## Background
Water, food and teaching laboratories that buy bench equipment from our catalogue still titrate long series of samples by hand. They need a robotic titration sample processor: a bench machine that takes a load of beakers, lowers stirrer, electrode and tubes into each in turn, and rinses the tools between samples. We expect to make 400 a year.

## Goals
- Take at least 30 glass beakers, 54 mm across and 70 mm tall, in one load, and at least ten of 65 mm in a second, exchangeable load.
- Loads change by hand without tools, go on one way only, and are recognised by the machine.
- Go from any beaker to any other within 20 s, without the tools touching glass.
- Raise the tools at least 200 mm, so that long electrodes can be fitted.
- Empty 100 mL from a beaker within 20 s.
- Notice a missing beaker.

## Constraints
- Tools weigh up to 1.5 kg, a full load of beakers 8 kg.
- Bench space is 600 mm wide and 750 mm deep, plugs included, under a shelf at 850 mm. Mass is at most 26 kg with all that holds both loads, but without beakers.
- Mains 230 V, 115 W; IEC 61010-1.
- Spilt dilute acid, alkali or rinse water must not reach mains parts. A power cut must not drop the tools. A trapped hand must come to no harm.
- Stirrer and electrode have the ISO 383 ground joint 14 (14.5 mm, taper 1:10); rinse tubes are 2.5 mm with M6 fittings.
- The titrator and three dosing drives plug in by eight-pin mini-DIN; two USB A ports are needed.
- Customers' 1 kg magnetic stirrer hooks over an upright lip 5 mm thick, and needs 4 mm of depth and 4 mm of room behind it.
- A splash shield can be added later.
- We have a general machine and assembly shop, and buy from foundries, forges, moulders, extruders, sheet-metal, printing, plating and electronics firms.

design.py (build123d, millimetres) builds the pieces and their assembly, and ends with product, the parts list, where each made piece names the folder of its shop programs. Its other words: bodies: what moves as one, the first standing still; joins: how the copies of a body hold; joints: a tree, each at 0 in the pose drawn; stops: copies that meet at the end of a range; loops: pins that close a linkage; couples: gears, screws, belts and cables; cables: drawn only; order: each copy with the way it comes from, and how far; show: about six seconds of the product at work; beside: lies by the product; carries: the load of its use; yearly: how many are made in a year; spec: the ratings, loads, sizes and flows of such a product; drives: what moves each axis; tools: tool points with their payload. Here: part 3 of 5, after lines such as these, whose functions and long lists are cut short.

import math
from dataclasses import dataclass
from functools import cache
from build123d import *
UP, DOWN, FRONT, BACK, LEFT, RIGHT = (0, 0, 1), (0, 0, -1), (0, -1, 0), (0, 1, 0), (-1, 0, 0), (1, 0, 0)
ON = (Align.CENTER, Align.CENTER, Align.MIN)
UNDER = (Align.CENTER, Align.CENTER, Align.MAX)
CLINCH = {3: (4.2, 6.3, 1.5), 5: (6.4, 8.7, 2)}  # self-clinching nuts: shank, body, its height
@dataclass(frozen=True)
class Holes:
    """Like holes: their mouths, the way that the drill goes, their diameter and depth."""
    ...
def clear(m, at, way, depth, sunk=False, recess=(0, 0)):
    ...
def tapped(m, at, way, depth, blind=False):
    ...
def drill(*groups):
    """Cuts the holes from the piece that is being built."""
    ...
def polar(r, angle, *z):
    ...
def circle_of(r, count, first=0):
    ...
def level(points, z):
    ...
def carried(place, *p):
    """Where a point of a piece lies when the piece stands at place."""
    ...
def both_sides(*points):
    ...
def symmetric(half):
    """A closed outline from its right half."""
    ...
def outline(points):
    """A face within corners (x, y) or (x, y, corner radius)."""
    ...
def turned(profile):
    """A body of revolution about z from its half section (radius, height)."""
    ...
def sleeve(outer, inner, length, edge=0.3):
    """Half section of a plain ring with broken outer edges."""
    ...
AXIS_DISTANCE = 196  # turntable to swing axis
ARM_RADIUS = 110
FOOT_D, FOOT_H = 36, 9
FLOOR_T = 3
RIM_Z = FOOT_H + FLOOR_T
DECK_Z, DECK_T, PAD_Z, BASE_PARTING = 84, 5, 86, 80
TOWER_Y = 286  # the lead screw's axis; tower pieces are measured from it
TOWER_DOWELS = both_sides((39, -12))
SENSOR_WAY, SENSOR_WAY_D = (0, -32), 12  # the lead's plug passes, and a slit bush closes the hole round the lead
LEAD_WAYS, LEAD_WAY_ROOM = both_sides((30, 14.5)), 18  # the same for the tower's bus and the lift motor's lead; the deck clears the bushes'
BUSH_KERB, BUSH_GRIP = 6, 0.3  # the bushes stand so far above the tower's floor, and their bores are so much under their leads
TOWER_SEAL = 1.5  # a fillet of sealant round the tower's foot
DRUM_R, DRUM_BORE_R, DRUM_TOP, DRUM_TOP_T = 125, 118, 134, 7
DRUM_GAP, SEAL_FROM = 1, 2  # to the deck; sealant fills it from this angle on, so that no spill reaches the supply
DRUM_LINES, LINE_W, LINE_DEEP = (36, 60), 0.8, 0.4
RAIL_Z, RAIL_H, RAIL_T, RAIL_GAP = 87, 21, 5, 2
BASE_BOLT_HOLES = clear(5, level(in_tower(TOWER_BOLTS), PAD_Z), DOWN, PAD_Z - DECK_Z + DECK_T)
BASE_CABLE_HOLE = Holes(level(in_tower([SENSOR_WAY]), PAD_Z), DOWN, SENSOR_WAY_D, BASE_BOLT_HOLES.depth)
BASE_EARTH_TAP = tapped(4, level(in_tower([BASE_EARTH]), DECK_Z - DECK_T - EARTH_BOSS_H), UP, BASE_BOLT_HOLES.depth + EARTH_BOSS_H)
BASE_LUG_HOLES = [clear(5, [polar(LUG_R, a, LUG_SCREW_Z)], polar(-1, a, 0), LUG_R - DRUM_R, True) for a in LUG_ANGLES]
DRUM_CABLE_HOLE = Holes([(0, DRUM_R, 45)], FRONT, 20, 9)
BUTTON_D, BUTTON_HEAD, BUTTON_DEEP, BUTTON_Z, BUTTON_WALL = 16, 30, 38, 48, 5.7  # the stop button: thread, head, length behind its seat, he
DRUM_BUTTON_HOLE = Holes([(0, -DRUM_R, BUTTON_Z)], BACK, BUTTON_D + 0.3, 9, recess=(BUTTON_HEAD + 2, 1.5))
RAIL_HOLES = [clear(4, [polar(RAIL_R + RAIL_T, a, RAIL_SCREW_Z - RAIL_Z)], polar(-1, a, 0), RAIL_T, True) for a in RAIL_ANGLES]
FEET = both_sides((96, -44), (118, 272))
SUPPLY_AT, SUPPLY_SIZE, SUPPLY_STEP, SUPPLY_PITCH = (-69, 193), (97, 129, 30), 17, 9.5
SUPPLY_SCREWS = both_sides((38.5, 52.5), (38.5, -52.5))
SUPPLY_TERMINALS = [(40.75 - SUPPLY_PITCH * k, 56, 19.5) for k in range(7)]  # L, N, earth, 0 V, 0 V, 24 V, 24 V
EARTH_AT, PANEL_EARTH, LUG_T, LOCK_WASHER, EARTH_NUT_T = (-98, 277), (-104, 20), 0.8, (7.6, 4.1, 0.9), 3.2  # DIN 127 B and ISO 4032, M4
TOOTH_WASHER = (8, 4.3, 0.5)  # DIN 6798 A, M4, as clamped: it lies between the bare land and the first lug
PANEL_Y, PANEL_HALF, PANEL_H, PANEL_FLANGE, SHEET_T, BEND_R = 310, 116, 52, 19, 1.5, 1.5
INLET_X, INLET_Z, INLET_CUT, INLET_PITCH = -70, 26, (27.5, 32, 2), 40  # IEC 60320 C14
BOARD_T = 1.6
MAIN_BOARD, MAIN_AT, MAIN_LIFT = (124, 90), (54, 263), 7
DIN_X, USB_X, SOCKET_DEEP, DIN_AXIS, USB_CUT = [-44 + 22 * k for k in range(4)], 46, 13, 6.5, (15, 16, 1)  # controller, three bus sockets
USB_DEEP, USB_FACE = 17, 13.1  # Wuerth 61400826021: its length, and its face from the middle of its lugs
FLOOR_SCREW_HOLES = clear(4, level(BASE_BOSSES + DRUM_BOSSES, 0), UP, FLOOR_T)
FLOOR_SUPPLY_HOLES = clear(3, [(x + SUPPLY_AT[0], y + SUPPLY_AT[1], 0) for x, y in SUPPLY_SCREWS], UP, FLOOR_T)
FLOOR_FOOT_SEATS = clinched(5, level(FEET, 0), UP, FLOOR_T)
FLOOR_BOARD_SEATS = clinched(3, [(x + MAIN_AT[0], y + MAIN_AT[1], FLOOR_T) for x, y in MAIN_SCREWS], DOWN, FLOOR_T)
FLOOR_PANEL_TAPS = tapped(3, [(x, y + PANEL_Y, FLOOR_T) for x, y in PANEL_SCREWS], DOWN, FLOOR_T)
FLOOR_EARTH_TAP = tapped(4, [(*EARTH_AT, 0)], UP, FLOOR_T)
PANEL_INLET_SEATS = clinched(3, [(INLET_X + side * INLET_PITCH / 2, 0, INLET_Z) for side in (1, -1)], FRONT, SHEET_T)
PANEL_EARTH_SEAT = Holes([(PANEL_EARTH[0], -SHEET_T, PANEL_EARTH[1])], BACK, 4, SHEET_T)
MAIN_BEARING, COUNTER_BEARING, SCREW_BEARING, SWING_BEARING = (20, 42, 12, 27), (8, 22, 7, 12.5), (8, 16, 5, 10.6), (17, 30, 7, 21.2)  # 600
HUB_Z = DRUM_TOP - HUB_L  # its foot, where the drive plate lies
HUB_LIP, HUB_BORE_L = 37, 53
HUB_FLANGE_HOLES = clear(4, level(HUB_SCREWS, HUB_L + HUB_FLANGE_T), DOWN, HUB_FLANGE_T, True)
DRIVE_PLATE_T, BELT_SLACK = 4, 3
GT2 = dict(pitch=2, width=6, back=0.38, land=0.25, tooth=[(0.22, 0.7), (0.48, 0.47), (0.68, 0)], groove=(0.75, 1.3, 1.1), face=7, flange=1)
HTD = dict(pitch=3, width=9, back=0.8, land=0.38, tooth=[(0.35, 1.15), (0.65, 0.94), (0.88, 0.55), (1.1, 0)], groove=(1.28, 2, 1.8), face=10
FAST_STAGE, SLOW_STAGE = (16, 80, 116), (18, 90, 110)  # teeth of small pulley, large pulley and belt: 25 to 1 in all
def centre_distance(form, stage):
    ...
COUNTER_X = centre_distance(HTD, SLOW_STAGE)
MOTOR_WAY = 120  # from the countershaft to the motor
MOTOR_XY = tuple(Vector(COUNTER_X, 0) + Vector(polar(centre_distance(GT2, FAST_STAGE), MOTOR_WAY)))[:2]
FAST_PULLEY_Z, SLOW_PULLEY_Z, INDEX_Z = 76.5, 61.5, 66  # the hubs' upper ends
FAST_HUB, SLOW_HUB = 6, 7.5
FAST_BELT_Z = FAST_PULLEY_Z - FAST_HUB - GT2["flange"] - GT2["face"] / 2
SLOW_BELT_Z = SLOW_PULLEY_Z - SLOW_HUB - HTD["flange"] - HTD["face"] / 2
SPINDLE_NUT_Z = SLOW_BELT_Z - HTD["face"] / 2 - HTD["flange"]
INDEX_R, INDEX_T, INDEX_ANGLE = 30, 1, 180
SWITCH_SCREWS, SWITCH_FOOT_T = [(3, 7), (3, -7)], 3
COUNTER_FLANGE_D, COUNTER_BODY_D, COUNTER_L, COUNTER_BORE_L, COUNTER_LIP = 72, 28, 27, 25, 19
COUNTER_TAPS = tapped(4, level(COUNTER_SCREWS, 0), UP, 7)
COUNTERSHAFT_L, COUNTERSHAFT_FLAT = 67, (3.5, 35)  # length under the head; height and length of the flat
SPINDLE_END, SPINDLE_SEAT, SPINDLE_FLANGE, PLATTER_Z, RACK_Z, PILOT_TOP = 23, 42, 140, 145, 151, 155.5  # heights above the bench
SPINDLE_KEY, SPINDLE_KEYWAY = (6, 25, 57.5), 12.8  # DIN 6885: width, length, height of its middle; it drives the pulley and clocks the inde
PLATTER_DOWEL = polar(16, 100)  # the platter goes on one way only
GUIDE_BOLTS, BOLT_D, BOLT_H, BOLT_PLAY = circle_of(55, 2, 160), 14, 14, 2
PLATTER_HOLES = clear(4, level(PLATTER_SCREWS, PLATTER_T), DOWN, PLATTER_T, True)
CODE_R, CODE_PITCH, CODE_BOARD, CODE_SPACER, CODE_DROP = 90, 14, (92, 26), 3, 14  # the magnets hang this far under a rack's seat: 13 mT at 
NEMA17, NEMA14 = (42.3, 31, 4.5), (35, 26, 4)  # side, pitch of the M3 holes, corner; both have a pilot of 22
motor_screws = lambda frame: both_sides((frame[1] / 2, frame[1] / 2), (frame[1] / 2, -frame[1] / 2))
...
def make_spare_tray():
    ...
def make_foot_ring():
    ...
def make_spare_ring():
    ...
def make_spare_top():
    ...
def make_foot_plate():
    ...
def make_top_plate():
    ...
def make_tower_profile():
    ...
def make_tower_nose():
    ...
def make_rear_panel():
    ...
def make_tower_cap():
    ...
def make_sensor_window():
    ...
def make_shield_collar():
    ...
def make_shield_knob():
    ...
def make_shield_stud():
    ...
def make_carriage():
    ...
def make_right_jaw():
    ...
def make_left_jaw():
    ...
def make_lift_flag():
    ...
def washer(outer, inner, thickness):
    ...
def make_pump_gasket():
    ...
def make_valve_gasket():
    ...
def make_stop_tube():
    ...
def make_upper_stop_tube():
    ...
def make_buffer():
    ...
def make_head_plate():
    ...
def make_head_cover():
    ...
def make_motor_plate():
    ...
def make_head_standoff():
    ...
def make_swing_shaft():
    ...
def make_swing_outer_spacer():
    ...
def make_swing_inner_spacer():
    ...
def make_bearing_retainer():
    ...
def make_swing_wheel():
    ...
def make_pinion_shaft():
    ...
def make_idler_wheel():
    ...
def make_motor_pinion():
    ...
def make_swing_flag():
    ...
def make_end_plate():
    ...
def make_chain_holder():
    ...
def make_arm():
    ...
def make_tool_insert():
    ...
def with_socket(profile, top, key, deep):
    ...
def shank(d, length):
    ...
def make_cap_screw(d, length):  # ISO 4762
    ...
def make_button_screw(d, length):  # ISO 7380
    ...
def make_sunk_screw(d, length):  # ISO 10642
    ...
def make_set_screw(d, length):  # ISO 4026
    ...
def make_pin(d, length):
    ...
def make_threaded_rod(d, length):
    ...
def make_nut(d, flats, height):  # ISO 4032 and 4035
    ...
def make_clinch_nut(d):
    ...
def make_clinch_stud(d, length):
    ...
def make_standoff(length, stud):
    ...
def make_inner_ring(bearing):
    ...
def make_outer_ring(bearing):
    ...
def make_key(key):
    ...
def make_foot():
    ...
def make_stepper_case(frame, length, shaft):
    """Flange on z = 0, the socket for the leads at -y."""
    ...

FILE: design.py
def make_stepper_shaft(inside, length, flat=0):
    with BuildPart() as shaft:
        revolve(Plane.XZ * outline([(0, -inside), (2.5, -inside), (2.5, length - 0.3), (2.2, length), (0, length)]), Axis.Z)
        if flat:
            with Locations((3, 0, length)):
                Box(2, 5, flat, align=UNDER, mode=Mode.SUBTRACT)
    return shaft.part


def make_lead_screw():
    seat, r = TOP_Z - PAD_Z, SCREW_BEARING[0] / 2
    return turned([(0, -40), (LEAD_D / 2, -40), (LEAD_D / 2, seat - 1), (r, seat - 1), (r, seat + 5.5), (r - 0.5, seat + 6), (0, seat + 6)])


def make_lead_nut():
    with BuildPart() as nut:
        Cylinder(NUT[0] / 2, NUT[1], align=UNDER)
        Cylinder(NUT[2] / 2, NUT[3], align=ON)
        Cylinder(LEAD_D / 2, 2 * NUT[3], mode=Mode.SUBTRACT)
        drill(clear(3, level(NUT_SCREWS, 0), DOWN, NUT[1] - 0.4))
    return nut.part


def make_guide_rod():
    with BuildPart() as rod:
        revolve(Plane.XZ * outline(sleeve(ROD_D, 0, ROD_L, 0.5)), Axis.Z)
        Cylinder(2.5, 14, align=ON, mode=Mode.SUBTRACT)
    return rod.part


def make_guide_bush():
    bore, outside, length, flange, lip = BUSH
    r = (outside + POLYMER_OVERSIZE) / 2
    return turned([(bore / 2, lip), (flange / 2, lip), (flange / 2, 0), (r, 0), (r, lip - length + 0.5), (r - 0.3, lip - length), (bore / 2, lip - length)])


def make_pulley(form, teeth, bore, hub, hub_l, screw=0, key=0, flanged=True):
    """The hub's end on z = 0, set screw or keyway on +x. The large pulleys have no flanges, so that the belt slides on from the side."""
    r, (deep, mouth, floor) = teeth * form["pitch"] / math.tau - form["land"], form["groove"]
    with BuildPart() as pulley:
        with BuildSketch(Plane.XY.offset(hub_l)):
            Circle(r)
            with PolarLocations(r, teeth):
                Polygon((0.3, mouth / 2), (-deep / 2, floor / 2), (-deep, floor / 5), (-deep, -floor / 5), (-deep / 2, -floor / 2), (0.3, -mouth / 2), align=None, mode=Mode.SUBTRACT)
        extrude(amount=form["face"] + 2 * form["flange"])
        if flanged:
            with Locations((0, 0, hub_l), (0, 0, hub_l + form["flange"] + form["face"])):
                Cylinder(r + 2, form["flange"], align=ON)
        Cylinder(hub / 2, hub_l, align=ON)
        Cylinder(bore / 2, 80, mode=Mode.SUBTRACT)
        if key:
            Box(SPINDLE_KEYWAY, key, 80, align=(Align.MIN, Align.CENTER, Align.CENTER), mode=Mode.SUBTRACT)
        if screw:
            drill(tapped(screw, [(hub / 2, 0, hub_l / 2)], LEFT, (hub - bore) / 2 + 0.5))
    return pulley.part


def make_belt(form, stage):
    """The large pulley's axis at the origin, the small one's on +x."""
    r2, r1 = (n * form["pitch"] / math.tau for n in stage[:2])
    c = centre_distance(form, stage)
    a = math.asin((r1 - r2) / c)
    run, wrap = c * math.cos(a), r2 * (math.pi - 2 * a)

    def along(s, h):
        if s < run:
            return (r1 + h) * math.sin(a) + s * math.cos(a), (r1 + h) * math.cos(a) - s * math.sin(a)
        if s < run + wrap:
            return c + (r2 + h) * math.sin(a + (s - run) / r2), (r2 + h) * math.cos(a + (s - run) / r2)
        if s < 2 * run + wrap:
            x, y = along(2 * run + wrap - s - 1e-9, h)
            return x, -y
        t = a - math.pi / 2 - (s - 2 * run - wrap) / r1
        return (r1 + h) * math.cos(t), (r1 + h) * math.sin(t)

    tooth = [(-u, d) for u, d in form["tooth"][::-1]] + form["tooth"]
    inside = [along((k + 0.5) * form["pitch"] + u, -form["land"] - d) for k in range(stage[2]) for u, d in tooth]
    p, q = along(0, form["back"]), along(run, form["back"])
    with BuildPart() as belt:
        with BuildLine() as back:
            Line(p, q)
            ThreePointArc(q, (c + r2 + form["back"], 0), (q[0], -q[1]))
            Line((q[0], -q[1]), (p[0], -p[1]))
            ThreePointArc((p[0], -p[1]), (-r1 - form["back"], 0), p)
        extrude(Face(back.wire(), [Wire.make_polygon(level(inside, 0))]), amount=form["width"] / 2, both=True)
    return belt.part

@cache
def make_optical_switch():
    """Foot on z = 0; the fork opens to -x, its slot 12.5 above the foot."""
    with BuildPart() as switch:
        extrude(Plane.XZ * outline([(0, 0), (6, 0), (6, 17), (-6, 17), (-6, 14), (0, 14), (0, 11), (-6, 11), (-6, 7), (0, 7)]), amount=3, both=True)
        with Locations((3, 0, 0)):
            Box(6, 20, SWITCH_FOOT_T, align=ON)
        drill(clear(2.5, level(SWITCH_SCREWS, 0), UP, SWITCH_FOOT_T))
    return switch.part


def make_power_supply():
    w, l, h = SUPPLY_SIZE
    with BuildPart() as supply:
        Box(w, l, 1.5, align=ON)
        with Locations((0, -SUPPLY_STEP / 2, 0)):
            Box(w, l - SUPPLY_STEP, h, align=ON)
        with Locations(*[(x, y - 1, 0) for x, y, _ in SUPPLY_TERMINALS]):
            Box(SUPPLY_PITCH, SUPPLY_STEP - 2, h - 13, align=ON)
        with Locations(*[(x + side * SUPPLY_PITCH / 2, y - 1, 0) for x, y, _ in SUPPLY_TERMINALS for side in (1, -1)][::2]):
            Box(1.5, SUPPLY_STEP - 2, h - 5, align=ON)
        with Locations(*SUPPLY_TERMINALS):
            Cylinder(3.3, 2.5, align=UNDER)
        with Locations((0, -SUPPLY_STEP / 2, h)):
            with GridLocations(11, 11, 8, 9):
                Box(6, 6, 2, mode=Mode.SUBTRACT)
        with Locations(*SUPPLY_SCREWS):
            Cylinder(1.5, 2.2, align=ON, mode=Mode.SUBTRACT)
    return supply.part


def make_terminal_cover():
    """A roof over the supply's screws, with a cheek at each end; the wires come in under its edge."""
    w, l, h = SUPPLY_SIZE
    with BuildPart() as cover:
        with Locations((0, l / 2 - SUPPLY_STEP, 1.5)):
            Box(w, SUPPLY_STEP + 3, h - 1.5, align=(Align.CENTER, Align.MIN, Align.MIN))
            Box(w - 2, SUPPLY_STEP + 3, h - 2.5, align=(Align.CENTER, Align.MIN, Align.MIN), mode=Mode.SUBTRACT)
    return cover.part


INLET_FACE = symmetric([(12.3, -3.3), (12.3, 8.3), (7.3, 13.3)])
INLET_TABS = [(7, 3), (-7, 3), (0, 7)]  # live, neutral, earth
INLET_SCREWS = clear(3, level(both_sides((INLET_PITCH / 2, 0)), 3), DOWN, 3, True)


def make_mains_inlet():
    with BuildPart() as inlet:
        extrude(outline(symmetric([(15.5, -18, 2), (26, 0, 5), (15.5, 18, 2)])), amount=3)
        extrude(plan(INLET_CUT[0] / 2 - 0.2, 0.2 - INLET_CUT[1] / 2, INLET_CUT[1] / 2 - 0.2, 2.3), amount=-24)
        extrude(Pos(0, 0, 3) * outline(INLET_FACE), amount=-16.5, mode=Mode.SUBTRACT)
        with Locations(*level(INLET_TABS, -24)):
            Box(0.8, 4.8, 16)
        with BuildSketch(Plane.XY.offset(3)):
            with Locations((0, -10.2)):
                Rectangle(24, 8)
                Rectangle(23, 7, mode=Mode.SUBTRACT)  # the fuse drawer
        extrude(amount=-1.5, mode=Mode.SUBTRACT)
        drill(INLET_SCREWS)
    return inlet.part


def make_mains_plug():
    with BuildPart() as plug:
        extrude(Pos(0, 0, 3) * offset(outline(INLET_FACE), 0.02, kind=Kind.INTERSECTION, mode=Mode.PRIVATE), amount=-16.5)
        extrude(Pos(0, 5, 3) * plan(14, -10, 10, 4), amount=26, taper=4)
        with Locations((0, 5, 29)):
            Cone(6, 4.5, 16, align=ON)
    return plug.part


@cache
def make_earth_lug():
    with BuildPart() as lug:
        with BuildSketch():
            Circle(4)
            Rectangle(14, 4, align=(Align.MIN, Align.CENTER))
            Circle(2.15, mode=Mode.SUBTRACT)
        extrude(amount=LUG_T)
        with Locations((11, 0, 0)):
            Box(6, 4, 3.5, align=ON)
    return lug.part


DIN_MOUTH = (9.5, 7)  # mini-DIN: diameter and depth of the shell


def din_mouth():
    Cylinder(DIN_MOUTH[0] / 2, DIN_MOUTH[1], align=UNDER, mode=Mode.SUBTRACT)
    with Locations(*level(circle_of(2.6, 8), -DIN_MOUTH[1])):
        Cylinder(0.5, 2, align=UNDER, mode=Mode.SUBTRACT)


def make_board_socket():
    with BuildPart() as socket:
        Box(14, 2 * DIN_AXIS, SOCKET_DEEP, align=UNDER)
        din_mouth()
    return socket.part


def make_usb_socket():
    with BuildPart() as socket:
        with Locations((0, 8.4, 0)):
            Box(14.4, 16.8, USB_DEEP, align=UNDER)
        with Locations((0, 4.6, 0), (0, 12.6, 0)):
            Box(12.5, 5.1, 9, align=UNDER, mode=Mode.SUBTRACT)
        with Locations((0, 5.6, -0.5), (0, 13.6, -0.5)):
            Box(11, 1.8, 9, align=UNDER)
    return socket.part


def make_panel_socket():
    with BuildPart() as socket:
        extrude(plan(8, -15, 15, 6), amount=1.5)
        Cylinder(SOCKET_D / 2, 14, align=UNDER)
        with Locations((0, 0, 1.5)):
            Cylinder(DIN_MOUTH[0] / 2, DIN_MOUTH[1], align=UNDER, mode=Mode.SUBTRACT)
        drill(clear(3, level(SOCKET_SCREWS, 0), UP, 1.5))
    return socket.part


DIN_PLUG_L = 30


def make_din_plug():
    return turned([(0, -DIN_MOUTH[1]), (DIN_MOUTH[0] / 2, -DIN_MOUTH[1]), (DIN_MOUTH[0] / 2, 2.5), (6.2, 2.5), (6.2, 19), (4, 22), (3.2, DIN_PLUG_L), (0, DIN_PLUG_L)])


JACK_MOUTH = (5.5, 9.5)  # DC barrel 5.5 x 2.1: diameter and length


def make_round_socket():
    r, floor = JACK_MOUTH[0] / 2, JACK_FACE - JACK_MOUTH[1]
    return turned([(0, -13), (3.25, -13), (3.25, -8), (JACK_D / 2, -8), (JACK_D / 2, 0), (5, 0), (5, JACK_FACE), (r, JACK_FACE), (r, floor), (0, floor)])


def make_round_plug():
    r, length = JACK_MOUTH[0] / 2, DIN_PLUG_L + 1.5 - JACK_FACE
    return turned([(0, -JACK_MOUTH[1]), (r, -JACK_MOUTH[1]), (r, 0), (4.5, 0), (4.5, 18), (3, 21), (2.5, length), (0, length)])


def union_nuts(reach, face, axis):
    """Two knurled unions for 4 x 6 tube, up and down from a body whose side is face."""
    profile = [(2, face / 2 - 1), (5, face / 2 - 1), (5, reach - 11), (7, reach - 11), (7, reach - 1), (6, reach), (2, reach)]
    return [Pos(0, 0, axis) * Rot(90 * side, 0, 0) * turned(profile) for side in (1, -1)]


def make_pump():
    """The head lies on the panel at z = 0, the motor behind it; it draws at -y and delivers at +y."""
    with BuildPart() as pump:
        extrude(plan(PUMP_SIDE / 2, -PUMP_SIDE / 2, PUMP_SIDE / 2, 5), amount=PUMP_HEAD)
        Cylinder(PUMP_MOTOR[0] / 2, PUMP_MOTOR[1], align=UNDER)
        add(union_nuts(PUMP_PORT, PUMP_SIDE, PUMP_PORT_Y))
        drill(clear(3, level(PUMP_SCREWS, 0), UP, PUMP_HEAD))
    return pump.part


def make_pump_cover():
    with BuildPart() as cover:
        extrude(Pos(0, 0, PUMP_HEAD) * plan(PUMP_SIDE / 2, -PUMP_SIDE / 2, PUMP_SIDE / 2, 5), amount=PUMP_COVER)
        drill(clear(3, level(PUMP_SCREWS, PUMP_HEAD), UP, PUMP_COVER))
    return cover.part


def make_valve():
    with BuildPart() as valve:
        Box(VALVE_SIDE, VALVE_SIDE, VALVE_T, align=ON)
        Cylinder(VALVE_COIL[0] / 2, VALVE_COIL[1], align=UNDER)
        add(union_nuts(VALVE_PORT, VALVE_SIDE, PUMP_PORT_Y))
        drill(clear(3, level(VALVE_SCREWS, 0), UP, VALVE_T))
    return valve.part


FITTING_STEM, CONNECTOR_H, NIPPLE_H = [(1.3, -FITTING_L), (3, -FITTING_L), (3, 0)], 8, 16


def make_tube_connector():
    return turned([*FITTING_STEM, (4.2, 0), (4.2, CONNECTOR_H - 1), (3, CONNECTOR_H), (1.3, CONNECTOR_H)])


def make_hose_nipple():
    """Its knurled nut clamps the hose on a cone, as on the pumps."""
    return turned([*FITTING_STEM, (4.6, 0), (4.6, 4), (4, 4), (4, 6), (5, 6), (5, NIPPLE_H - 1), (4, NIPPLE_H), (1.3, NIPPLE_H)])


def make_nozzle_ring():
    with BuildPart() as ring:
        Torus((NOZZLE_GROOVE[0] + NOZZLE_SEAT) / 4, NOZZLE_CORD / 2)
    return ring.part


def make_gallery_plug():
    return with_socket([*shank(4, 8), (2, 0), (4, 0), (4, 2.5), (0, 2.5)], 2.5, 2.5, 2)


def slit(profile):
    """A rubber ring that is cut open along one side, to go round a lead between its plugs."""
    with BuildPart() as ring:
        revolve(Plane.XZ * outline(profile), Axis.Z, 359)
    return ring.part


def make_grommet():
    r, bore = GROMMET_D / 2, GROMMET_BORE / 2
    lip, barb = r + 1.5, r + 0.7
    return slit([(bore, 1.5), (lip, 1.5, 1), (lip, 0), (r, 0), (r, -COVER_WALL), (barb, -COVER_WALL), (r - 0.5, -COVER_WALL - 1.5), (bore, -COVER_WALL - 1.5)])


def make_cable_bush(hole, bore, length, form=turned):
    r, lip = hole / 2 + 0.2, hole / 2 + 1.5
    return form([(bore / 2, -1.5), (lip, -1.5, 1), (lip, 0), (r, 0), (r, length - 1), (r - 0.6, length), (bore / 2, length)])


@cache
def make_p_clip(clip):
    """It lies on z = 0; the cable runs along y over the origin, and the screw is at +x."""
    bore, reach = clip
    loop, bend, end = (bore + CLIP_T) / 2, CLIP_BEND + CLIP_T / 2, reach + CLIP_W / 2  # to the middle of the band
    axis, upper = loop + CLIP_T / 2, CLIP_LEGS - CLIP_T / 2
    fall = math.degrees(math.asin((axis - upper - bend) / (loop + bend)))
    heel = polar(loop + bend, fall)[0]
    with BuildPart() as band:
        with BuildLine(Plane.XZ) as path:
            Line((end, CLIP_T / 2), (0, CLIP_T / 2))
            CenterArc((0, axis), loop, -90, -270 - fall)
            CenterArc((heel, upper + bend), bend, 180 - fall, 90 + fall)
            Line((heel, upper), (end, upper))
        with BuildSketch(Plane((end, 0, CLIP_T / 2), x_dir=BACK, z_dir=LEFT)):
            Rectangle(CLIP_W, CLIP_T)
        sweep(path=path.line)
        drill(Holes([(reach, 0, 0)], UP, CLIP_HOLE, CLIP_LEGS))
        fillet(band.edges().filter_by(Axis.Z).group_by(Axis.X)[-1], 0.4 * CLIP_W)
    return band.part


TIE_STRAP, TIE_HEAD = (2.5, 1), (5, 4.7, 3.6)  # width and thickness; the head


def make_cable_tie():
    """Drawn tight round the motor plate's web and the lead on it; its head lies under the plate."""
    (width, t), half, top = TIE_STRAP, (TIE_BEARS[1] - TIE_BEARS[0]) / 2 + 0.02, MOTOR_PLATE_T + LEAD_THIN
    with BuildPart() as tie:
        extrude(Plane.XZ * outline(symmetric([(half + t, -t, t), (half + t, top + t, half + t - 0.1)])), amount=width / 2, both=True)
        extrude(Plane.XZ * outline(symmetric([(half, 0), (half, top, half - 0.1)])), amount=width, both=True, mode=Mode.SUBTRACT)
        Box(*TIE_HEAD, align=UNDER)
    return tie.part


def make_deck_seal():
    inner, outer = DRUM_R + 0.02, DRUM_R + DRUM_GAP - 0.02
    section = outline([(inner, BASE_PARTING), (outer, BASE_PARTING), (outer + draft_over(DECK_Z - BASE_PARTING), DECK_Z), (inner, DECK_Z)])
    with BuildPart() as seal:
        revolve(Rot(0, 0, SEAL_FROM) * (Plane.XZ * section), Axis.Z, 180 - 2 * SEAL_FROM)
    return seal.part


def make_tower_seal():
    foot = outline(symmetric(TOWER_OUTLINE))
    with BuildPart() as seal:
        extrude(offset(foot, TOWER_SEAL, mode=Mode.PRIVATE), amount=TOWER_SEAL)
        extrude(offset(foot, 0.02, mode=Mode.PRIVATE), amount=TOWER_SEAL, mode=Mode.SUBTRACT)
    return seal.part


def make_sensor_socket():
    return turned([(0, -7), (COVER_HOLE / 2, -7), (COVER_HOLE / 2, 0), (5.5, 0), (5.5, 1.5), (4, 1.5), (4, 8), (2.8, 8), (2.8, 3), (0, 3)])


def make_stop_button():
    r, head = BUTTON_D / 2, BUTTON_HEAD / 2
    return turned([(0, -BUTTON_DEEP), (r - 0.5, -BUTTON_DEEP), (r - 0.5, -14.5), (r, -14.5), (r, 0), (head, 0), (head, 3), (9, 3), (9, 10), (head, 11), (head, 18, 2), (0, 20)])


STIRRER_TOP, STIRRER_CONE, STIRRER_LEAD, PADDLE_Z = 131, -21, 6.5, -22
STIRRER_HEAD_R, STIRRER_SHOULDER, STIRRER_SEAM = 12, 85, 103  # the motor's case, and the seam of its cap
STIRRER_KEY_HOLE = Holes([polar(7.2, 125, 7)], polar(-1, 125, 0), 2.5, 2.5, blind=True)  # to the set screw of its shaft
PADDLE_L = 54
PADDLE_R, PADDLE_BLADE, PADDLE_PITCH = 6, (1.5, 12), 25  # two pitched blades that pass the ground joint: thickness and length


def make_stirrer():
    """Origin where its cone meets the insert's top."""
    cone = lambda z: JOINT_D / 2 + 0.02 + (z - SLEEVE_TOP) / 20  # wedged into its sleeve
    r = STIRRER_HEAD_R
    seam = [(r, STIRRER_SEAM - LINE_W / 2), (r - LINE_DEEP, STIRRER_SEAM), (r, STIRRER_SEAM + LINE_W / 2)]
    with BuildPart() as stirrer:
        revolve(Plane.XZ * outline([(2.55, STIRRER_CONE), (cone(STIRRER_CONE), STIRRER_CONE), (cone(3), 3), (7, 6), (7.5, 60, 60), (9, STIRRER_SHOULDER - 5), (r, STIRRER_SHOULDER, 2),
                                    *seam, (r, STIRRER_TOP, 2), (0, STIRRER_TOP), (0, 0), (2.55, 0)]), Axis.Z)
        drill(STIRRER_KEY_HOLE)
    return stirrer.part


def make_stirrer_boot():
    return turned([(0, 0), (3.2, 0), (2.3, 7), (0, 7)])


def make_stirrer_shaft():
    return turned([(0, -0.5), (2.5, -0.5), (2.5, PADDLE_Z), (1.99, PADDLE_Z), (1.99, PADDLE_Z - 9.5), (1.6, PADDLE_Z - 10), (0, PADDLE_Z - 10)])


def make_stirring_paddle():
    thickness, length = PADDLE_BLADE
    with BuildPart() as paddle:
        with Locations((0, 0, length / 2 - PADDLE_L)):
            with PolarLocations(PADDLE_R / 2, 2):
                Box(PADDLE_R, thickness, length, rotation=(PADDLE_PITCH, 0, 0))
        Cylinder(PADDLE_R, PADDLE_L, align=UNDER, mode=Mode.INTERSECT)
        revolve(Plane.XZ * outline([(0, -PADDLE_L), (2.6, -PADDLE_L, 1), (4.7, 0), (1.95, 0), (1.95, -12), (0, -12)]), Axis.Z)
    return paddle.part


def make_probe():
    return turned([(0, -30), (1.5, -30), (2.3, -22), (2.3, -13), (3, -12.3), (3, 0), (4, 0), (4, 1.5), (0, 1.5)])


def make_probe_head():
    return turned([(0, 1.5), (3.5, 1.5), (3.5, 9), (2.3, 12), (1.6, 19), (0, 19)])


def cheeks(face, inner):
    """One layer of both side plates, from its outline in the side view."""
    start = LINK_INSIDE if inner else LINK_HALF - CHEEK_T
    for x in (start, -start - CHEEK_T):
        extrude(Plane.YZ.offset(x) * face, amount=CHEEK_T, dir=RIGHT)


def side_plate(corners, eye, relief=None):
    """A round end about the pivot at eye, clear of the neighbour's round end at relief."""
    with BuildSketch() as plate:
        add(outline(corners))
        if eye is not None:
            with Locations((0, eye)):
                Circle(LINK_R)
        if relief is not None:
            with Locations((0, relief)):
                Circle(LINK_R + 0.3, mode=Mode.SUBTRACT)
    return plate.sketch


def strip(low, high):
    return [(-LINK_R, low), (LINK_R, low), (LINK_R, high), (-LINK_R, high)]


def link_web(face):
    """Joins the two layers of each side plate."""
    for x in (LINK_INSIDE + CHEEK_T, CHEEK_T - LINK_HALF):
        extrude(Plane.YZ.offset(x) * face, amount=LINK_PLAY, dir=RIGHT)


def link_pins(z):
    with Locations(Plane.YZ.offset(LINK_INSIDE) * Pos(0, z), Plane.YZ.offset(1.5 - LINK_HALF) * Pos(0, z)):
        Cylinder(LINK_PIN / 2, LINK_HALF - 1.5 - LINK_INSIDE, align=ON)


@cache
def make_chain_link(closed=True):
    """Eyes at the origin, pins one pitch up; the chain bends toward +y."""
    with BuildPart() as link:
        cheeks(side_plate(strip(0, LINK_PITCH - 4), 0, LINK_PITCH), False)
        cheeks(side_plate(strip(4, LINK_PITCH), LINK_PITCH, 0), True)
        link_web(outline(strip(LINK_R + 1, LINK_PITCH - LINK_R - 1)))
        link_pins(LINK_PITCH)
        Cylinder(LINK_PIN / 2 + 0.1, 2 * LINK_HALF, rotation=(0, 90, 0), mode=Mode.SUBTRACT)
        with Locations(*[(0, side * (LINK_R - BAR_T / 2), BAR_FROM) for side in (1, -1)[:1 + closed]]):
            Box(2 * LINK_INSIDE, BAR_T, BAR_TO - BAR_FROM, align=ON)
        with Locations(*both_sides((LINK_HALF, -2.5, LINK_PITCH / 2))):
            Box(3, 3, 7, mode=Mode.SUBTRACT)  # where a screwdriver frees the crossbar
        if closed:
            with Locations(*both_sides((LINK_INSIDE - LINE_W, -LINK_R, BAR_FROM))):
                Box(LINE_W, 2 * LINE_DEEP, BAR_TO - BAR_FROM, align=ON, mode=Mode.SUBTRACT)  # the seams of the crossbar that opens
    return link.part


def chain_end(back, length, screws):
    """A bracket that lies on its seat at y = back: with pins if it runs down, with eyes if up."""
    way = math.copysign(1, length)
    tail = [(-LINK_R, 11 * way), (back, 11 * way), (back, length), (back - 5, length), (-LINK_R, 16 * way)]
    with BuildPart() as end:
        cheeks(side_plate(strip(0, 11 * way), 0), way < 0)
        for inner in (True, False):
            cheeks(outline(tail), inner)
        link_web(outline(tail))
        extrude(Plane.YZ * outline([(back - BAR_T, 11 * way), (back, 11 * way), (back, length), (back - BAR_T, length)]), amount=LINK_INSIDE, both=True)
        if way < 0:
            link_pins(0)
        else:
            Cylinder(LINK_PIN / 2 + 0.1, 2 * LINK_HALF, rotation=(0, 90, 0), mode=Mode.SUBTRACT)
        drill(clear(3, both_sides(*((CHAIN_SCREW_X, back, z) for z in screws)), FRONT, BAR_T))
    return end.part


def make_moving_chain_end():
    return chain_end(*MOVING_END)


def make_fixed_chain_end():
    return chain_end(*FIXED_END)


# ================================================================ where the pieces stand
FLIP = Rot(180, 0, 0)
FACING_BACK, FACING_FRONT = Plane((0, 0, 0), x_dir=LEFT, z_dir=BACK).location, Plane.XZ.location
AT_FLOOR, AT_PANEL, AT_SUPPLY = Pos(0, 0, FOOT_H), Pos(0, PANEL_Y, RIM_Z), Pos(*SUPPLY_AT, RIM_Z)
AT_INLET = AT_PANEL * Pos(INLET_X, 0, INLET_Z) * FACING_BACK
# Earth: the inlet's wire has its own nut on a screw that stands up through the floor; over it lie the wires to supply, panel and housing.
AT_LANDS = [Pos(*EARTH_AT, RIM_Z), AT_PANEL * Pos(PANEL_EARTH_SEAT.at[0]) * FACING_FRONT, Pos(BASE_EARTH_TAP.at[0]) * FLIP]
AT_FLOOR_EARTH, AT_PANEL_EARTH, AT_BASE_EARTH = (place * Pos(0, 0, TOOTH_WASHER[2]) for place in AT_LANDS)
EARTH_TIER = LUG_T + LOCK_WASHER[2] + EARTH_NUT_T
AT_LUGS = [AT_FLOOR_EARTH, *(AT_FLOOR_EARTH * Pos(0, 0, EARTH_TIER + k * LUG_T) * Rot(0, 0, 90 * k) for k in range(3)), AT_PANEL_EARTH * Rot(0, 0, 90), AT_BASE_EARTH * Rot(0, 0, 180)]
AT_LOCKS = [AT_LUGS[k] * Pos(0, 0, LUG_T) for k in (0, 3, 4, 5)]
AT_MAIN = Pos(*MAIN_AT, RIM_Z + MAIN_LIFT)
AT_DIN = [AT_MAIN * Pos(x, MAIN_BOARD[1] / 2, BOARD_T + DIN_AXIS) * FACING_BACK for x in DIN_X]
AT_HUB, AT_DRIVE, AT_COUNTER = Pos(0, 0, HUB_Z), Pos(0, 0, HUB_Z - DRIVE_PLATE_T), Pos(COUNTER_X, 0, 0)
AT_MOTOR = Pos(*MOTOR_XY, HUB_Z) * Rot(0, 0, MOTOR_WAY - 90) * FLIP
AT_CODE = Pos(0, -CODE_R, DRUM_TOP - DRUM_TOP_T - CODE_SPACER - BOARD_T)
AT_BUTTON = DRUM_BUTTON_HOLE.seats()[0]
AT_PLATTER, AT_RACK = Pos(0, 0, PLATTER_Z), Pos(0, 0, RACK_Z)
AT_RACK_TOP, AT_HANDLE = Pos(0, 0, RACK_Z + RACK_FLOOR_T + POST_L), Pos(0, 0, RACK_Z + RACK_FLOOR_T)
AT_SPARE = Pos(*SPARE_AT, 0) * Rot(0, 0, SPARE_TURN)
AT_SPARE_TOP = AT_SPARE * Pos(0, 0, TRAY_FLOOR + SPARE_RING[2])
at_height = lambda z: Pos(0, TOWER_Y, z)
AT_FOOT, AT_TOWER, AT_TOP, AT_CARRIAGE, AT_JAW = (at_height(z) for z in (PAD_Z, TOWER_Z, TOP_Z, CARRIAGE_Z, JAW_Z))
AT_LIFT_MOTOR = AT_FOOT * Rot(0, 0, -90)
AT_TOWER_BOARD = Pos(0, TOWER_Y + WEB_Y + WEB_T + TOWER_LIFT, TOWER_BOARD_Z) * FACING_BACK
AT_BEAKER_BOARD = Pos(0, TOWER_Y + RIB_Y + BOARD_T, WINDOW_Z) * FACING_FRONT
AT_PUMP_SEAT, AT_VALVE_SEAT, AT_SOCKET = ([Pos(x, TOWER_Y + TOWER_REAR, z) * FACING_BACK for x, z in places] for places in (PUMPS, VALVES, TOWER_SOCKETS))
AT_PUMP = [place * Pos(0, 0, GASKET_SEAT) * Rot(0, 0, turn) for place, turn in zip(AT_PUMP_SEAT, PUMP_TURNS)]
AT_VALVE = [place * Pos(0, 0, GASKET_SEAT) for place in AT_VALVE_SEAT]
AT_HEAD = Pos(0, AXIS_DISTANCE, HEAD_Z)
AT_DECK = AT_HEAD * Pos(0, 0, HEAD_DECK)
AT_SHAFT, AT_LAY = AT_DECK * Rot(0, 0, ARM_ANGLE), AT_DECK * Pos(*LAY_XY) * Rot(0, 0, LAY_ANGLE + 180)
AT_MOTOR_PLATE = AT_DECK * Pos(0, 0, POST_H)
AT_TIE = AT_MOTOR_PLATE * Pos(*TIE_AT) * Rot(0, 0, TIE_ANGLE) * Pos(sum(TIE_BEARS) / 2, 0, 0)
AT_SWING_MOTOR = AT_MOTOR_PLATE * Pos(0, 0, MOTOR_PLATE_T) * Rot(0, 0, LAY_ANGLE) * FLIP
AT_PINION = AT_DECK * Pos(0, 0, IDLER_Z + (IDLER_T - PINION_T) / 2) * Rot(0, 0, LAY_ANGLE)
AT_ARM = Pos(0, AXIS_DISTANCE, ARM_Z) * Rot(0, 0, ARM_ANGLE)
AT_INSERT = AT_ARM * Pos(ARM_RADIUS, 0, 0)
AT_STIRRER, AT_PROBE = AT_INSERT * STIRRER_SEAT, AT_INSERT * Pos(INSERT_PROBE_HOLE.at[0])
AT_NOZZLES = [AT_INSERT * Pos(p) * Rot(0, 0, a + 180) for p, a in zip(INSERT_NOZZLE_SEATS.at, NOZZLE_ANGLES)]  # each is pushed in with its slit toward the middle
# The clips: the head's cable at the moving end and at the fixed end, then the two thin leads at the fixed end; each loop lies toward the middle.
AT_CLIPS = [Plane(Vector(carried(place, *p)) + Vector(out) * BAR_T, x_dir=(p[0], 0, 0), z_dir=out).location
            for place, p, out in ((AT_HEAD, HOLDER_CHAIN_TAPS.at[1], FRONT), *((AT_TOP, p, BACK) for p in TOP_CHAIN_TAPS.at))]
AT_DISTRIBUTOR = LINKS[DISTRIBUTOR_LINK] * Pos(0, -LINK_R - DISTRIBUTOR[1] / 2, (BAR_FROM + BAR_TO) / 2)


def seated(place, groups, part, lift=0):
    """A copy of the part at each of the holes of a piece that stands at place."""
    return [place * seat * part for h in (groups if isinstance(groups, list) else [groups]) for seat in h.seats(lift)]


def backed(place, groups, part):
    """A copy of the part at the far end of each hole, its back to the piece."""
    return [copy for h in groups for copy in seated(place, h, FLIP * part, -h.depth)]


def spread(place, points, part):
    return [place * Pos(p) * part for p in points]


def stacked(place, heights, part):
    return spread(place, [(0, 0, z) for z in heights], part)


def pulley_screw(place, hub_l, flat, screw):
    return place * FLIP * Pos(flat + screw[1], 0, hub_l / 2) * Rot(0, 90, 0) * make_set_screw(*screw)


if __name__ == "__main__":
    HERE = Location()
    HUB_RACES, COUNTER_RACES, SWING_RACES = (0, HUB_BORE_L - MAIN_BEARING[2]), (0, COUNTER_BORE_L - COUNTER_BEARING[2]), (-SWING_BORE_L, -SWING_BEARING[2])
    AT_MOTOR_PULLEY = Pos(*MOTOR_XY, FAST_PULLEY_Z) * Rot(0, 0, MOTOR_WAY - 90)
    AT_FAST, AT_SLOW = AT_COUNTER * Pos(0, 0, FAST_PULLEY_Z), AT_COUNTER * Pos(0, 0, SLOW_PULLEY_Z)
    assembly = Compound(children=[
        HERE * make_base_housing(),  # Base housing-1
        HERE * make_drum(),  # Drum-1
        *seated(HERE, BASE_LUG_HOLES, make_sunk_screw(5, 16)),  # Drum screw
        HERE * make_deck_seal(),  # Deck seal-1
        *seated(HERE, DRUM_CABLE_HOLE, FLIP * make_cable_bush(DRUM_CABLE_HOLE.d, 15, 10)),  # Drum bush
        Pos(0, 0, RAIL_Z) * make_stirrer_rail(),  # Stirrer rail-1
        *seated(Pos(0, 0, RAIL_Z), RAIL_HOLES, make_sunk_screw(4, 16)),  # Rail screw
        AT_FLOOR * make_floor_plate(),  # Floor plate-1
        *seated(AT_FLOOR, FLOOR_SCREW_HOLES, make_button_screw(4, 12)),  # Floor screw
        *spread(HERE, FEET, make_foot()),  # Foot
        *backed(AT_FLOOR, [FLOOR_FOOT_SEATS], make_clinch_nut(5)),  # Foot nut
        *seated(AT_FLOOR, FLOOR_FOOT_SEATS, make_button_screw(5, 10), 4),  # Foot screw
        AT_PANEL * make_connector_panel(),  # Connector panel-1
        *seated(AT_FLOOR, FLOOR_PANEL_TAPS, make_button_screw(3, 5), SHEET_T),  # Panel screw

        *backed(AT_PANEL, [PANEL_INLET_SEATS], make_clinch_nut(3)),  # Inlet nut
        AT_INLET * make_mains_inlet(),  # Mains inlet-1
        *seated(AT_INLET, INLET_SCREWS, make_sunk_screw(3, 6)),  # Inlet screw
        AT_INLET * make_mains_plug(),  # Mains plug-1
        *seated(AT_FLOOR, FLOOR_EARTH_TAP, make_button_screw(4, 16)),  # Floor earth screw
        AT_LANDS[1] * Pos(0, 0, -SHEET_T) * make_clinch_stud(4, 8),  # Panel earth stud-1
        *[place * washer(*TOOTH_WASHER) for place in AT_LANDS],  # Earth tooth washer
        *[place * make_earth_lug() for place in AT_LUGS],  # Earth lug
        *[place * washer(*LOCK_WASHER) for place in AT_LOCKS],  # Earth lock washer
        *[place * Pos(0, 0, LOCK_WASHER[2]) * make_nut(4, 7, EARTH_NUT_T) for place in AT_LOCKS[:3]],  # Earth nut
        AT_LOCKS[3] * Pos(0, 0, LOCK_WASHER[2]) * make_button_screw(4, 10),  # Earth screw-1
        AT_SUPPLY * make_power_supply(),  # Power supply-1
        AT_SUPPLY * make_terminal_cover(),  # Terminal cover-1
        *seated(AT_FLOOR, FLOOR_SUPPLY_HOLES, make_button_screw(3, 5)),  # Supply screw
        *seated(AT_FLOOR, FLOOR_BOARD_SEATS, washer(CLINCH[3][0], 3, FLOOR_T + MAIN_LIFT), -FLOOR_T),  # Main board standoff
        AT_MAIN * make_main_board(),  # Main board-1
        *seated(AT_FLOOR, FLOOR_BOARD_SEATS, make_button_screw(3, 6), MAIN_LIFT + BOARD_T),  # Main board screw
        *[place * make_board_socket() for place in AT_DIN],  # Bus socket
        AT_MAIN * Pos(USB_X, MAIN_BOARD[1] / 2, BOARD_T) * FACING_BACK * make_usb_socket(),  # USB socket-1
        AT_DIN[0] * make_din_plug(),  # Controller plug-1

        AT_HUB * make_bearing_housing(),  # Bearing housing-1
        *seated(AT_HUB, HUB_FLANGE_HOLES, make_sunk_screw(4, 12)),  # Housing screw
        *stacked(AT_HUB, HUB_RACES, make_outer_ring(MAIN_BEARING)),  # Spindle bearing outer
        *stacked(AT_HUB, HUB_RACES, make_inner_ring(MAIN_BEARING)),  # Spindle bearing inner
        AT_HUB * Pos(0, 0, MAIN_BEARING[2]) * make_spindle_outer_spacer(),  # Spindle outer spacer-1
        AT_HUB * Pos(0, 0, MAIN_BEARING[2]) * make_spindle_inner_spacer(),  # Spindle inner spacer-1
        HERE * make_spindle(),  # Spindle-1
        Pos(0, 0, INDEX_Z + INDEX_T) * make_spindle_collar(),  # Spindle collar-1
        Pos(0, 0, INDEX_Z) * make_index_disc(),  # Index disc-1
        Pos(6.5, 0, 0) * make_key(SPINDLE_KEY),  # Spindle key-1
        Pos(0, 0, INDEX_Z) * FLIP * make_pulley(HTD, SLOW_STAGE[1], 20, 38, SLOW_HUB + INDEX_Z - SLOW_PULLEY_Z, key=SPINDLE_KEY[0], flanged=False),  # Spindle pulley-1
        *stacked(Pos(0, 0, SPINDLE_NUT_Z) * FLIP, (0, 8), make_nut(16, 24, 8)),  # Spindle nut
        AT_DRIVE * make_drive_plate(),  # Drive plate-1
        *seated(AT_DRIVE, DRIVE_HUB_HOLES, make_cap_screw(4, 12)),  # Drive plate screw
        AT_COUNTER * AT_HUB * make_countershaft_housing(),  # Countershaft housing-1
        *seated(AT_COUNTER * AT_HUB, COUNTER_TAPS, make_button_screw(4, 10), DRIVE_PLATE_T),  # Countershaft screw
        *stacked(AT_COUNTER * AT_HUB, COUNTER_RACES, make_outer_ring(COUNTER_BEARING)),  # Countershaft bearing outer
        *stacked(AT_COUNTER * AT_HUB, COUNTER_RACES, make_inner_ring(COUNTER_BEARING)),  # Countershaft bearing inner
        AT_COUNTER * AT_HUB * Pos(0, 0, COUNTER_BEARING[2]) * make_countershaft_outer_spacer(),  # Countershaft outer spacer-1
        AT_COUNTER * AT_HUB * Pos(0, 0, COUNTER_BEARING[2]) * make_countershaft_inner_spacer(),  # Countershaft inner spacer-1
        AT_COUNTER * AT_HUB * Pos(0, 0, COUNTER_BORE_L - COUNTERSHAFT_L) * make_countershaft(),  # Countershaft-1
        AT_FAST * make_countershaft_collar(),  # Countershaft collar-1
        AT_FAST * FLIP * make_pulley(GT2, FAST_STAGE[1], 8, 22, FAST_HUB, 4, flanged=False),  # Large fast pulley-1
        pulley_screw(AT_FAST, FAST_HUB, COUNTERSHAFT_FLAT[0], (4, 6)),  # Pulley screw-1
        AT_SLOW * FLIP * make_pulley(HTD, SLOW_STAGE[0], 8, 20, SLOW_HUB, 4),  # Small slow pulley-1
        pulley_screw(AT_SLOW, SLOW_HUB, COUNTERSHAFT_FLAT[0], (4, 6)),  # Pulley screw-2
        AT_MOTOR * make_stepper_case(NEMA17, 40, 5),  # Turntable motor-1
        AT_MOTOR * make_stepper_shaft(34, 24, 20),  # Turntable motor shaft-1
        *spread(AT_MOTOR, level(motor_screws(NEMA17), DRIVE_PLATE_T), make_button_screw(3, 8)),  # Turntable motor screw
        AT_MOTOR_PULLEY * FLIP * make_pulley(GT2, FAST_STAGE[0], 5, 13, FAST_HUB, 3),  # Motor pulley-1
        pulley_screw(AT_MOTOR_PULLEY, FAST_HUB, 2, (3, 4)),  # Motor pulley screw-1
        AT_COUNTER * Pos(0, 0, FAST_BELT_Z) * Rot(0, 0, MOTOR_WAY) * make_belt(GT2, FAST_STAGE),  # Fast belt-1
        Pos(0, 0, SLOW_BELT_Z) * make_belt(HTD, SLOW_STAGE),  # Slow belt-1
        AT_DRIVE * INDEX_SWITCH * make_optical_switch(),  # Home switch-1
        *seated(AT_DRIVE, DRIVE_SWITCH_TAPS, make_cap_screw(2.5, 6), SWITCH_FOOT_T),  # Index switch screw
        *seated(HERE, DRUM_CODE_TAPS, washer(6, 3.2, CODE_SPACER)),  # Code board spacer
        AT_CODE * make_code_board(),  # Code board-1
        *seated(HERE, DRUM_CODE_TAPS, make_button_screw(3, 8), CODE_SPACER + BOARD_T),  # Code board screw
        AT_BUTTON * make_stop_button(),  # Stop button-1
        AT_BUTTON * Pos(0, 0, -BUTTON_WALL) * FLIP * make_nut(BUTTON_D, 24, 8),  # Stop button nut-1
        AT_PLATTER * make_platter(),  # Platter-1
        *seated(AT_PLATTER, PLATTER_HOLES, make_sunk_screw(4, 10)),  # Platter screw
        AT_PLATTER * Pos(*PLATTER_DOWEL, -5) * make_pin(4, 10),  # Platter dowel-1
        AT_RACK * Pos(GUIDE_BOLTS[0]) * make_guide_bolt(),  # Guide bolt-1
        AT_RACK * Pos(GUIDE_BOLTS[1]) * make_locating_pin(),  # Locating pin-1

        AT_RACK * make_rack_floor(),  # Rack floor-1
        *spread(AT_HANDLE, POSTS, make_rack_post()),  # Rack post
        AT_RACK_TOP * make_rack_top(),  # Rack top-1
        *seated(AT_RACK, RACK_FLOOR_SCREWS, make_sunk_screw(4, 16)),  # Rack floor screw
        *seated(AT_RACK_TOP, RACK_TOP_SCREWS, make_sunk_screw(4, 16)),  # Rack top screw
        AT_HANDLE * make_rack_handle(),  # Rack handle-1
        AT_HANDLE * Pos(0, 0, HANDLE_H) * make_rack_knob(),  # Rack knob-1
        AT_HANDLE * Pos(0, 0, HANDLE_H + KNOB_PROFILE[0][1] + STUD_IN) * make_threaded_rod(6, STUD_L),  # Knob stud-1
        AT_HANDLE * Pos(0, 0, HANDLE_H + KNOB_PROFILE[0][1]) * FLIP * make_nut(6, 10, 3),  # Knob lock nut-1
        AT_RACK * Pos(0, 0, -FOOT_RING[2]) * make_foot_ring(),  # Foot ring-1
        *seated(AT_RACK, RACK_RING_SCREWS, make_sunk_screw(4, 16)),  # Foot ring screw
        AT_RACK * HOLDER_PLACE * make_magnet_holder(),  # Magnet holder-1
        *seated(AT_RACK, RACK_HOLDER_SCREWS, make_sunk_screw(4, 16)),  # Magnet holder screw
        *spread(AT_RACK * HOLDER_PLACE, [HOLDER_POCKETS.at[k] for k in RACK_CODE], make_pin(*MAGNET)),  # Code magnet
        AT_SPARE * make_spare_tray(),  # Spare tray-1
        AT_SPARE * Pos(0, 0, TRAY_FLOOR) * make_spare_ring(),  # Spare ring-1
        AT_SPARE * Pos(0, 0, TRAY_T) * make_rack_handle(),  # Rack handle-2
        AT_SPARE_TOP * make_spare_top(),  # Spare top-1
        *seated(AT_SPARE, TRAY_SCREWS, make_sunk_screw(4, 25)),  # Spare tray screw
        *seated(AT_SPARE, TRAY_KNOB_SCREWS, make_sunk_screw(4, 16)),  # Spare knob screw
        *seated(AT_SPARE_TOP, SPARE_TOP_SCREWS, make_sunk_screw(4, 16)),  # Spare top screw
        *spread(AT_SPARE, [TRAY_POCKETS.at[k] for k in SPARE_CODE], make_pin(*MAGNET)),  # Spare magnet

        AT_FOOT * make_foot_plate(),  # Foot plate-1
        AT_FOOT * make_tower_seal(),  # Tower seal-1
        *spread(AT_FOOT, level(TOWER_DOWELS, -6), make_pin(4, 12)),  # Tower dowel
        *seated(AT_FOOT, FOOT_BOLT_TAPS, make_cap_screw(5, 16), BASE_BOLT_HOLES.depth),  # Tower bolt
        AT_LIFT_MOTOR * make_stepper_case(NEMA17, 48, LEAD_D),  # Lift motor-1
        AT_FOOT * make_lead_screw(),  # Lead screw-1
        *seated(AT_FOOT, FOOT_MOTOR_HOLES, make_cap_screw(3, 12)),  # Lift motor screw
        *spread(AT_TOWER, level(RODS, -ROD_SEAT), make_guide_rod()),  # Guide rod
        *seated(AT_FOOT, FOOT_ROD_HOLES, make_sunk_screw(5, 16)),  # Rod screw
        *spread(AT_TOWER, level(RODS, 0), make_stop_tube()),  # Stop tube
        *spread(AT_TOWER, level(RODS, TOWER_L - UPPER_STOP_L), make_upper_stop_tube()),  # Upper stop tube
        *spread(AT_TOWER, level(RODS, STOP_L) + level(RODS, TOWER_L - UPPER_STOP_L - BUFFER_T), make_buffer()),  # Buffer
        AT_TOWER * make_tower_profile(),  # Tower profile-1
        AT_TOWER * make_tower_nose(),  # Tower nose-1
        *seated(AT_FOOT, FOOT_PORT_HOLES, make_sunk_screw(4, 20)),  # Foot plate screw
        AT_TOP * make_top_plate(),  # Top plate-1
        *seated(AT_TOP, TOP_PORT_HOLES, make_sunk_screw(4, 20)),  # Top plate screw
        AT_TOP * make_outer_ring(SCREW_BEARING),  # Screw bearing outer-1
        AT_TOP * make_inner_ring(SCREW_BEARING),  # Screw bearing inner-1
        AT_TOP * make_tower_cap(),  # Tower cap-1
        *seated(AT_TOP, CAP_HOLES, make_sunk_screw(3, 10)),  # Cap screw
        *[AT_TOWER * seat * FLIP * make_sensor_window() for seat in NOSE_WINDOWS.seats()],  # Sensor window
        AT_BEAKER_BOARD * make_beaker_board(),  # Beaker board-1
        *seated(AT_TOWER, NOSE_BOARD_TAPS, make_button_screw(3, 6), BOARD_T),  # Beaker board screw
        AT_TOWER * HOME_SWITCH * make_optical_switch(),  # Home switch-2
        *seated(AT_TOWER, TOWER_SWITCH_TAPS, make_cap_screw(2.5, 6), SWITCH_FOOT_T),  # Lift switch screw
        *seated(AT_TOWER, TOWER_BOARD_TAPS, make_standoff(TOWER_LIFT, 6)),  # Tower board standoff
        AT_TOWER_BOARD * make_tower_board(),  # Tower board-1
        *seated(AT_TOWER, TOWER_BOARD_TAPS, make_button_screw(3, 5), TOWER_LIFT + BOARD_T),  # Tower board screw
        AT_TOWER * make_rear_panel(),  # Rear panel-1
        *backed(AT_TOWER, REAR_SEATS, make_clinch_nut(3)),  # Rear panel nut
        *seated(AT_TOWER, TOWER_PANEL_HOLES, make_sunk_screw(3, 6)),  # Rear panel screw
        *[place * make_pump_gasket() for place in AT_PUMP_SEAT],  # Pump gasket
        *[place * make_pump() for place in AT_PUMP],  # Pump
        *[place * make_pump_cover() for place in AT_PUMP],  # Pump cover
        *seated(AT_TOWER, REAR_PUMP_SEATS, make_button_screw(3, 35), GASKET_SEAT + PUMP_HEAD + PUMP_COVER),  # Pump screw
        *[place * make_valve_gasket() for place in AT_VALVE_SEAT],  # Valve gasket
        *[place * make_valve() for place in AT_VALVE],  # Valve
        *seated(AT_TOWER, REAR_VALVE_SEATS, make_button_screw(3, 30), GASKET_SEAT + VALVE_T),  # Valve screw
        AT_SOCKET[0] * make_panel_socket(),  # Tower socket-1
        *seated(AT_TOWER, REAR_SOCKET_SEATS, make_button_screw(3, 5), 1.5),  # Socket screw
        AT_SOCKET[0] * Pos(0, 0, 1.5) * make_din_plug(),  # Tower plug-1
        AT_SOCKET[1] * make_round_socket(),  # Stirrer socket-1
        AT_SOCKET[1] * Pos(0, 0, -SHEET_T) * FLIP * make_nut(JACK_D, 13, 4),  # Stirrer socket nut-1
        AT_SOCKET[1] * Pos(0, 0, JACK_FACE) * make_round_plug(),  # Stirrer plug-1
        *seated(AT_TOWER, TOWER_KNOB_TAPS, make_shield_collar()),  # Shield collar
        *seated(AT_TOWER, TOWER_KNOB_TAPS, make_threaded_rod(4, 20), 14.5),  # Shield knob stud
        *seated(AT_TOWER, TOWER_KNOB_TAPS, make_shield_knob(), 5),  # Shield knob
        *seated(AT_TOWER, TOWER_STUD_TAPS, make_shield_stud()),  # Shield stud
        *seated(AT_TOWER, TOWER_STUD_TAPS, make_button_screw(4, 14), 8),  # Shield stud screw

        AT_CARRIAGE * make_carriage(),  # Carriage-1
        *[AT_CARRIAGE * Pos(x, y, z) * turn * make_guide_bush() for z, turn in ((0, FLIP), (CARRIAGE_L, HERE)) for x, y in RODS],  # Guide bush
        AT_CARRIAGE * make_lead_nut(),  # Lead nut-1
        *seated(AT_CARRIAGE, CARRIAGE_NUT_TAPS, make_cap_screw(3, 10), NUT[1]),  # Lead nut screw
        AT_CARRIAGE * Pos(0, CARRIAGE_REAR, FLAG_Z) * FACING_BACK * make_lift_flag(),  # Lift flag-1
        *seated(AT_CARRIAGE, CARRIAGE_FLAG_TAPS, make_button_screw(3, 6), FLAG_T),  # Lift flag screw
        AT_JAW * make_right_jaw(),  # Right jaw-1
        AT_JAW * make_left_jaw(),  # Left jaw-1
        *seated(AT_JAW, [jaw_holes(side)[0] for side in (1, -1)], make_sunk_screw(4, 12)),  # Jaw screw
        *seated(AT_JAW, [jaw_holes(side)[1] for side in (1, -1)], make_sunk_screw(3, 12)),  # Head screw

        AT_HEAD * make_head_plate(),  # Head plate-1
        *stacked(AT_DECK, SWING_RACES, make_outer_ring(SWING_BEARING)),  # Swing bearing outer
        *stacked(AT_DECK, SWING_RACES, make_inner_ring(SWING_BEARING)),  # Swing bearing inner
        AT_DECK * Pos(0, 0, SWING_BEARING[2] - SWING_BORE_L) * make_swing_outer_spacer(),  # Swing outer spacer-1
        AT_DECK * Pos(0, 0, SWING_BEARING[2] - SWING_BORE_L) * make_swing_inner_spacer(),  # Swing inner spacer-1
        AT_DECK * make_bearing_retainer(),  # Bearing retainer-1
        *seated(AT_HEAD, HEAD_TOP_TAPS[0], make_cap_screw(2, 6), RETAINER[2]),  # Retainer screw
        AT_SHAFT * make_swing_shaft(),  # Swing shaft-1
        AT_SHAFT * Pos(*DRIVE_PIN, DISC_Z + DISC_T - 8) * make_pin(3, 8),  # Drive pin-1
        AT_SHAFT * Pos(3.5, 0, 0) * make_key(SWING_KEY),  # Swing key-1
        AT_SHAFT * make_swing_wheel(),  # Swing wheel-1
        AT_SHAFT * Pos(WHEEL_PIN_HOLE.at[0]) * Pos(0, 0, -4) * make_pin(2, 6),  # Flag pin-1
        AT_SHAFT * Pos(0, 0, WHEEL_H) * Rot(0, 0, FLAG_ANGLE) * make_swing_flag(),  # Swing flag-1
        AT_SHAFT * Pos(0, 0, WHEEL_H) * make_end_plate(),  # End plate-1
        *seated(AT_SHAFT * Pos(0, 0, WHEEL_H), END_PLATE_HOLE, make_sunk_screw(4, 10)),  # Wheel screw
        *stacked(AT_LAY, (-LAY_BUSH[2], POST_H), washer(LAY_BUSH[1] + BRONZE_OVERSIZE, LAY_BUSH[0], LAY_BUSH[2])),  # Pinion bush
        AT_LAY * make_pinion_shaft(),  # Pinion shaft-1
        AT_LAY * Pos(0, 0, IDLER_Z) * Rot(0, 0, 180 / FIRST_PAIR[1]) * make_idler_wheel(),  # Idler wheel-1
        AT_HEAD * SWING_SWITCH * make_optical_switch(),  # Home switch-3

        *seated(AT_HEAD, HEAD_TOP_TAPS[1], make_cap_screw(2.5, 8), SWITCH_FOOT_T),  # Swing switch screw
        *seated(AT_HEAD, HEAD_POST_SEATS, make_head_standoff()),  # Head standoff
        AT_MOTOR_PLATE * make_motor_plate(),  # Motor plate-1
        *seated(AT_MOTOR_PLATE, MOTOR_PLATE_POST_HOLES, washer(*POST_WASHER)),  # Motor plate washer
        *seated(AT_MOTOR_PLATE, MOTOR_PLATE_POST_HOLES, make_cap_screw(3, 12), POST_WASHER[2]),  # Motor plate screw
        AT_SWING_MOTOR * make_stepper_case(NEMA14, SWING_MOTOR_L, 5),  # Swing motor-1
        AT_SWING_MOTOR * make_stepper_shaft(20, 20, 18),  # Swing motor shaft-1
        *seated(AT_MOTOR_PLATE, MOTOR_PLATE_HOLES, make_button_screw(3, 10)),  # Swing motor screw
        AT_TIE * make_cable_tie(),  # Cable tie-1
        AT_PINION * make_motor_pinion(),  # Motor pinion-1
        *seated(AT_PINION, PINION_TAP, make_set_screw(3, 3), -0.5),  # Pinion screw
        AT_HEAD * make_head_cover(),  # Head cover-1
        *seated(AT_HEAD, HEAD_COVER_HOLES, make_cap_screw(3, 16)),  # Cover screw
        *[place * make_grommet() for place in (AT_HEAD * Pos(*GROMMET_AT, COVER_H), *(AT_TOWER * seat for seat in TOWER_CABLE_HOLES.seats()))],  # Grommet
        Pos(*BASE_CABLE_HOLE.at[0][:2], DECK_Z - DECK_T) * make_cable_bush(SENSOR_WAY_D, LEAD_THIN - BUSH_GRIP, BASE_CABLE_HOLE.depth + FOOT_PLATE_T + BUSH_KERB, slit),  # Cable bush-1
        *spread(AT_FOOT, LEAD_WAYS, make_cable_bush(SENSOR_WAY_D, LEAD_THICK - BUSH_GRIP, FOOT_PLATE_T + BUSH_KERB, slit)),  # Lead bush
        AT_HEAD * Pos(*SENSOR_SOCKET_AT, COVER_H) * make_sensor_socket(),  # Sensor socket-1
        AT_HEAD * Pos(*SENSOR_SOCKET_AT, COVER_H - COVER_WALL) * FLIP * make_nut(8, 13, 4),  # Sensor socket nut-1
        AT_HEAD * make_chain_holder(),  # Chain holder-1
        *seated(AT_HEAD, HOLDER_FOOT_HOLES, make_sunk_screw(3, 8)),  # Chain holder screw

        AT_ARM * make_arm(),  # Arm-1
        *seated(AT_ARM, ARM_SCREW_HOLES, washer(*ARM_WASHER)),  # Arm washer
        *seated(AT_ARM, ARM_SCREW_HOLES, make_cap_screw(2, 10), ARM_WASHER[2]),  # Arm screw
        *seated(AT_ARM, ARM_LIMIT_TAP, make_cap_screw(3, 10)),  # Limit screw
        AT_INSERT * make_tool_insert(),  # Tool insert-1
        *seated(AT_ARM, ARM_CLAMP, make_set_screw(2.5, 5), -0.55),  # Insert screw
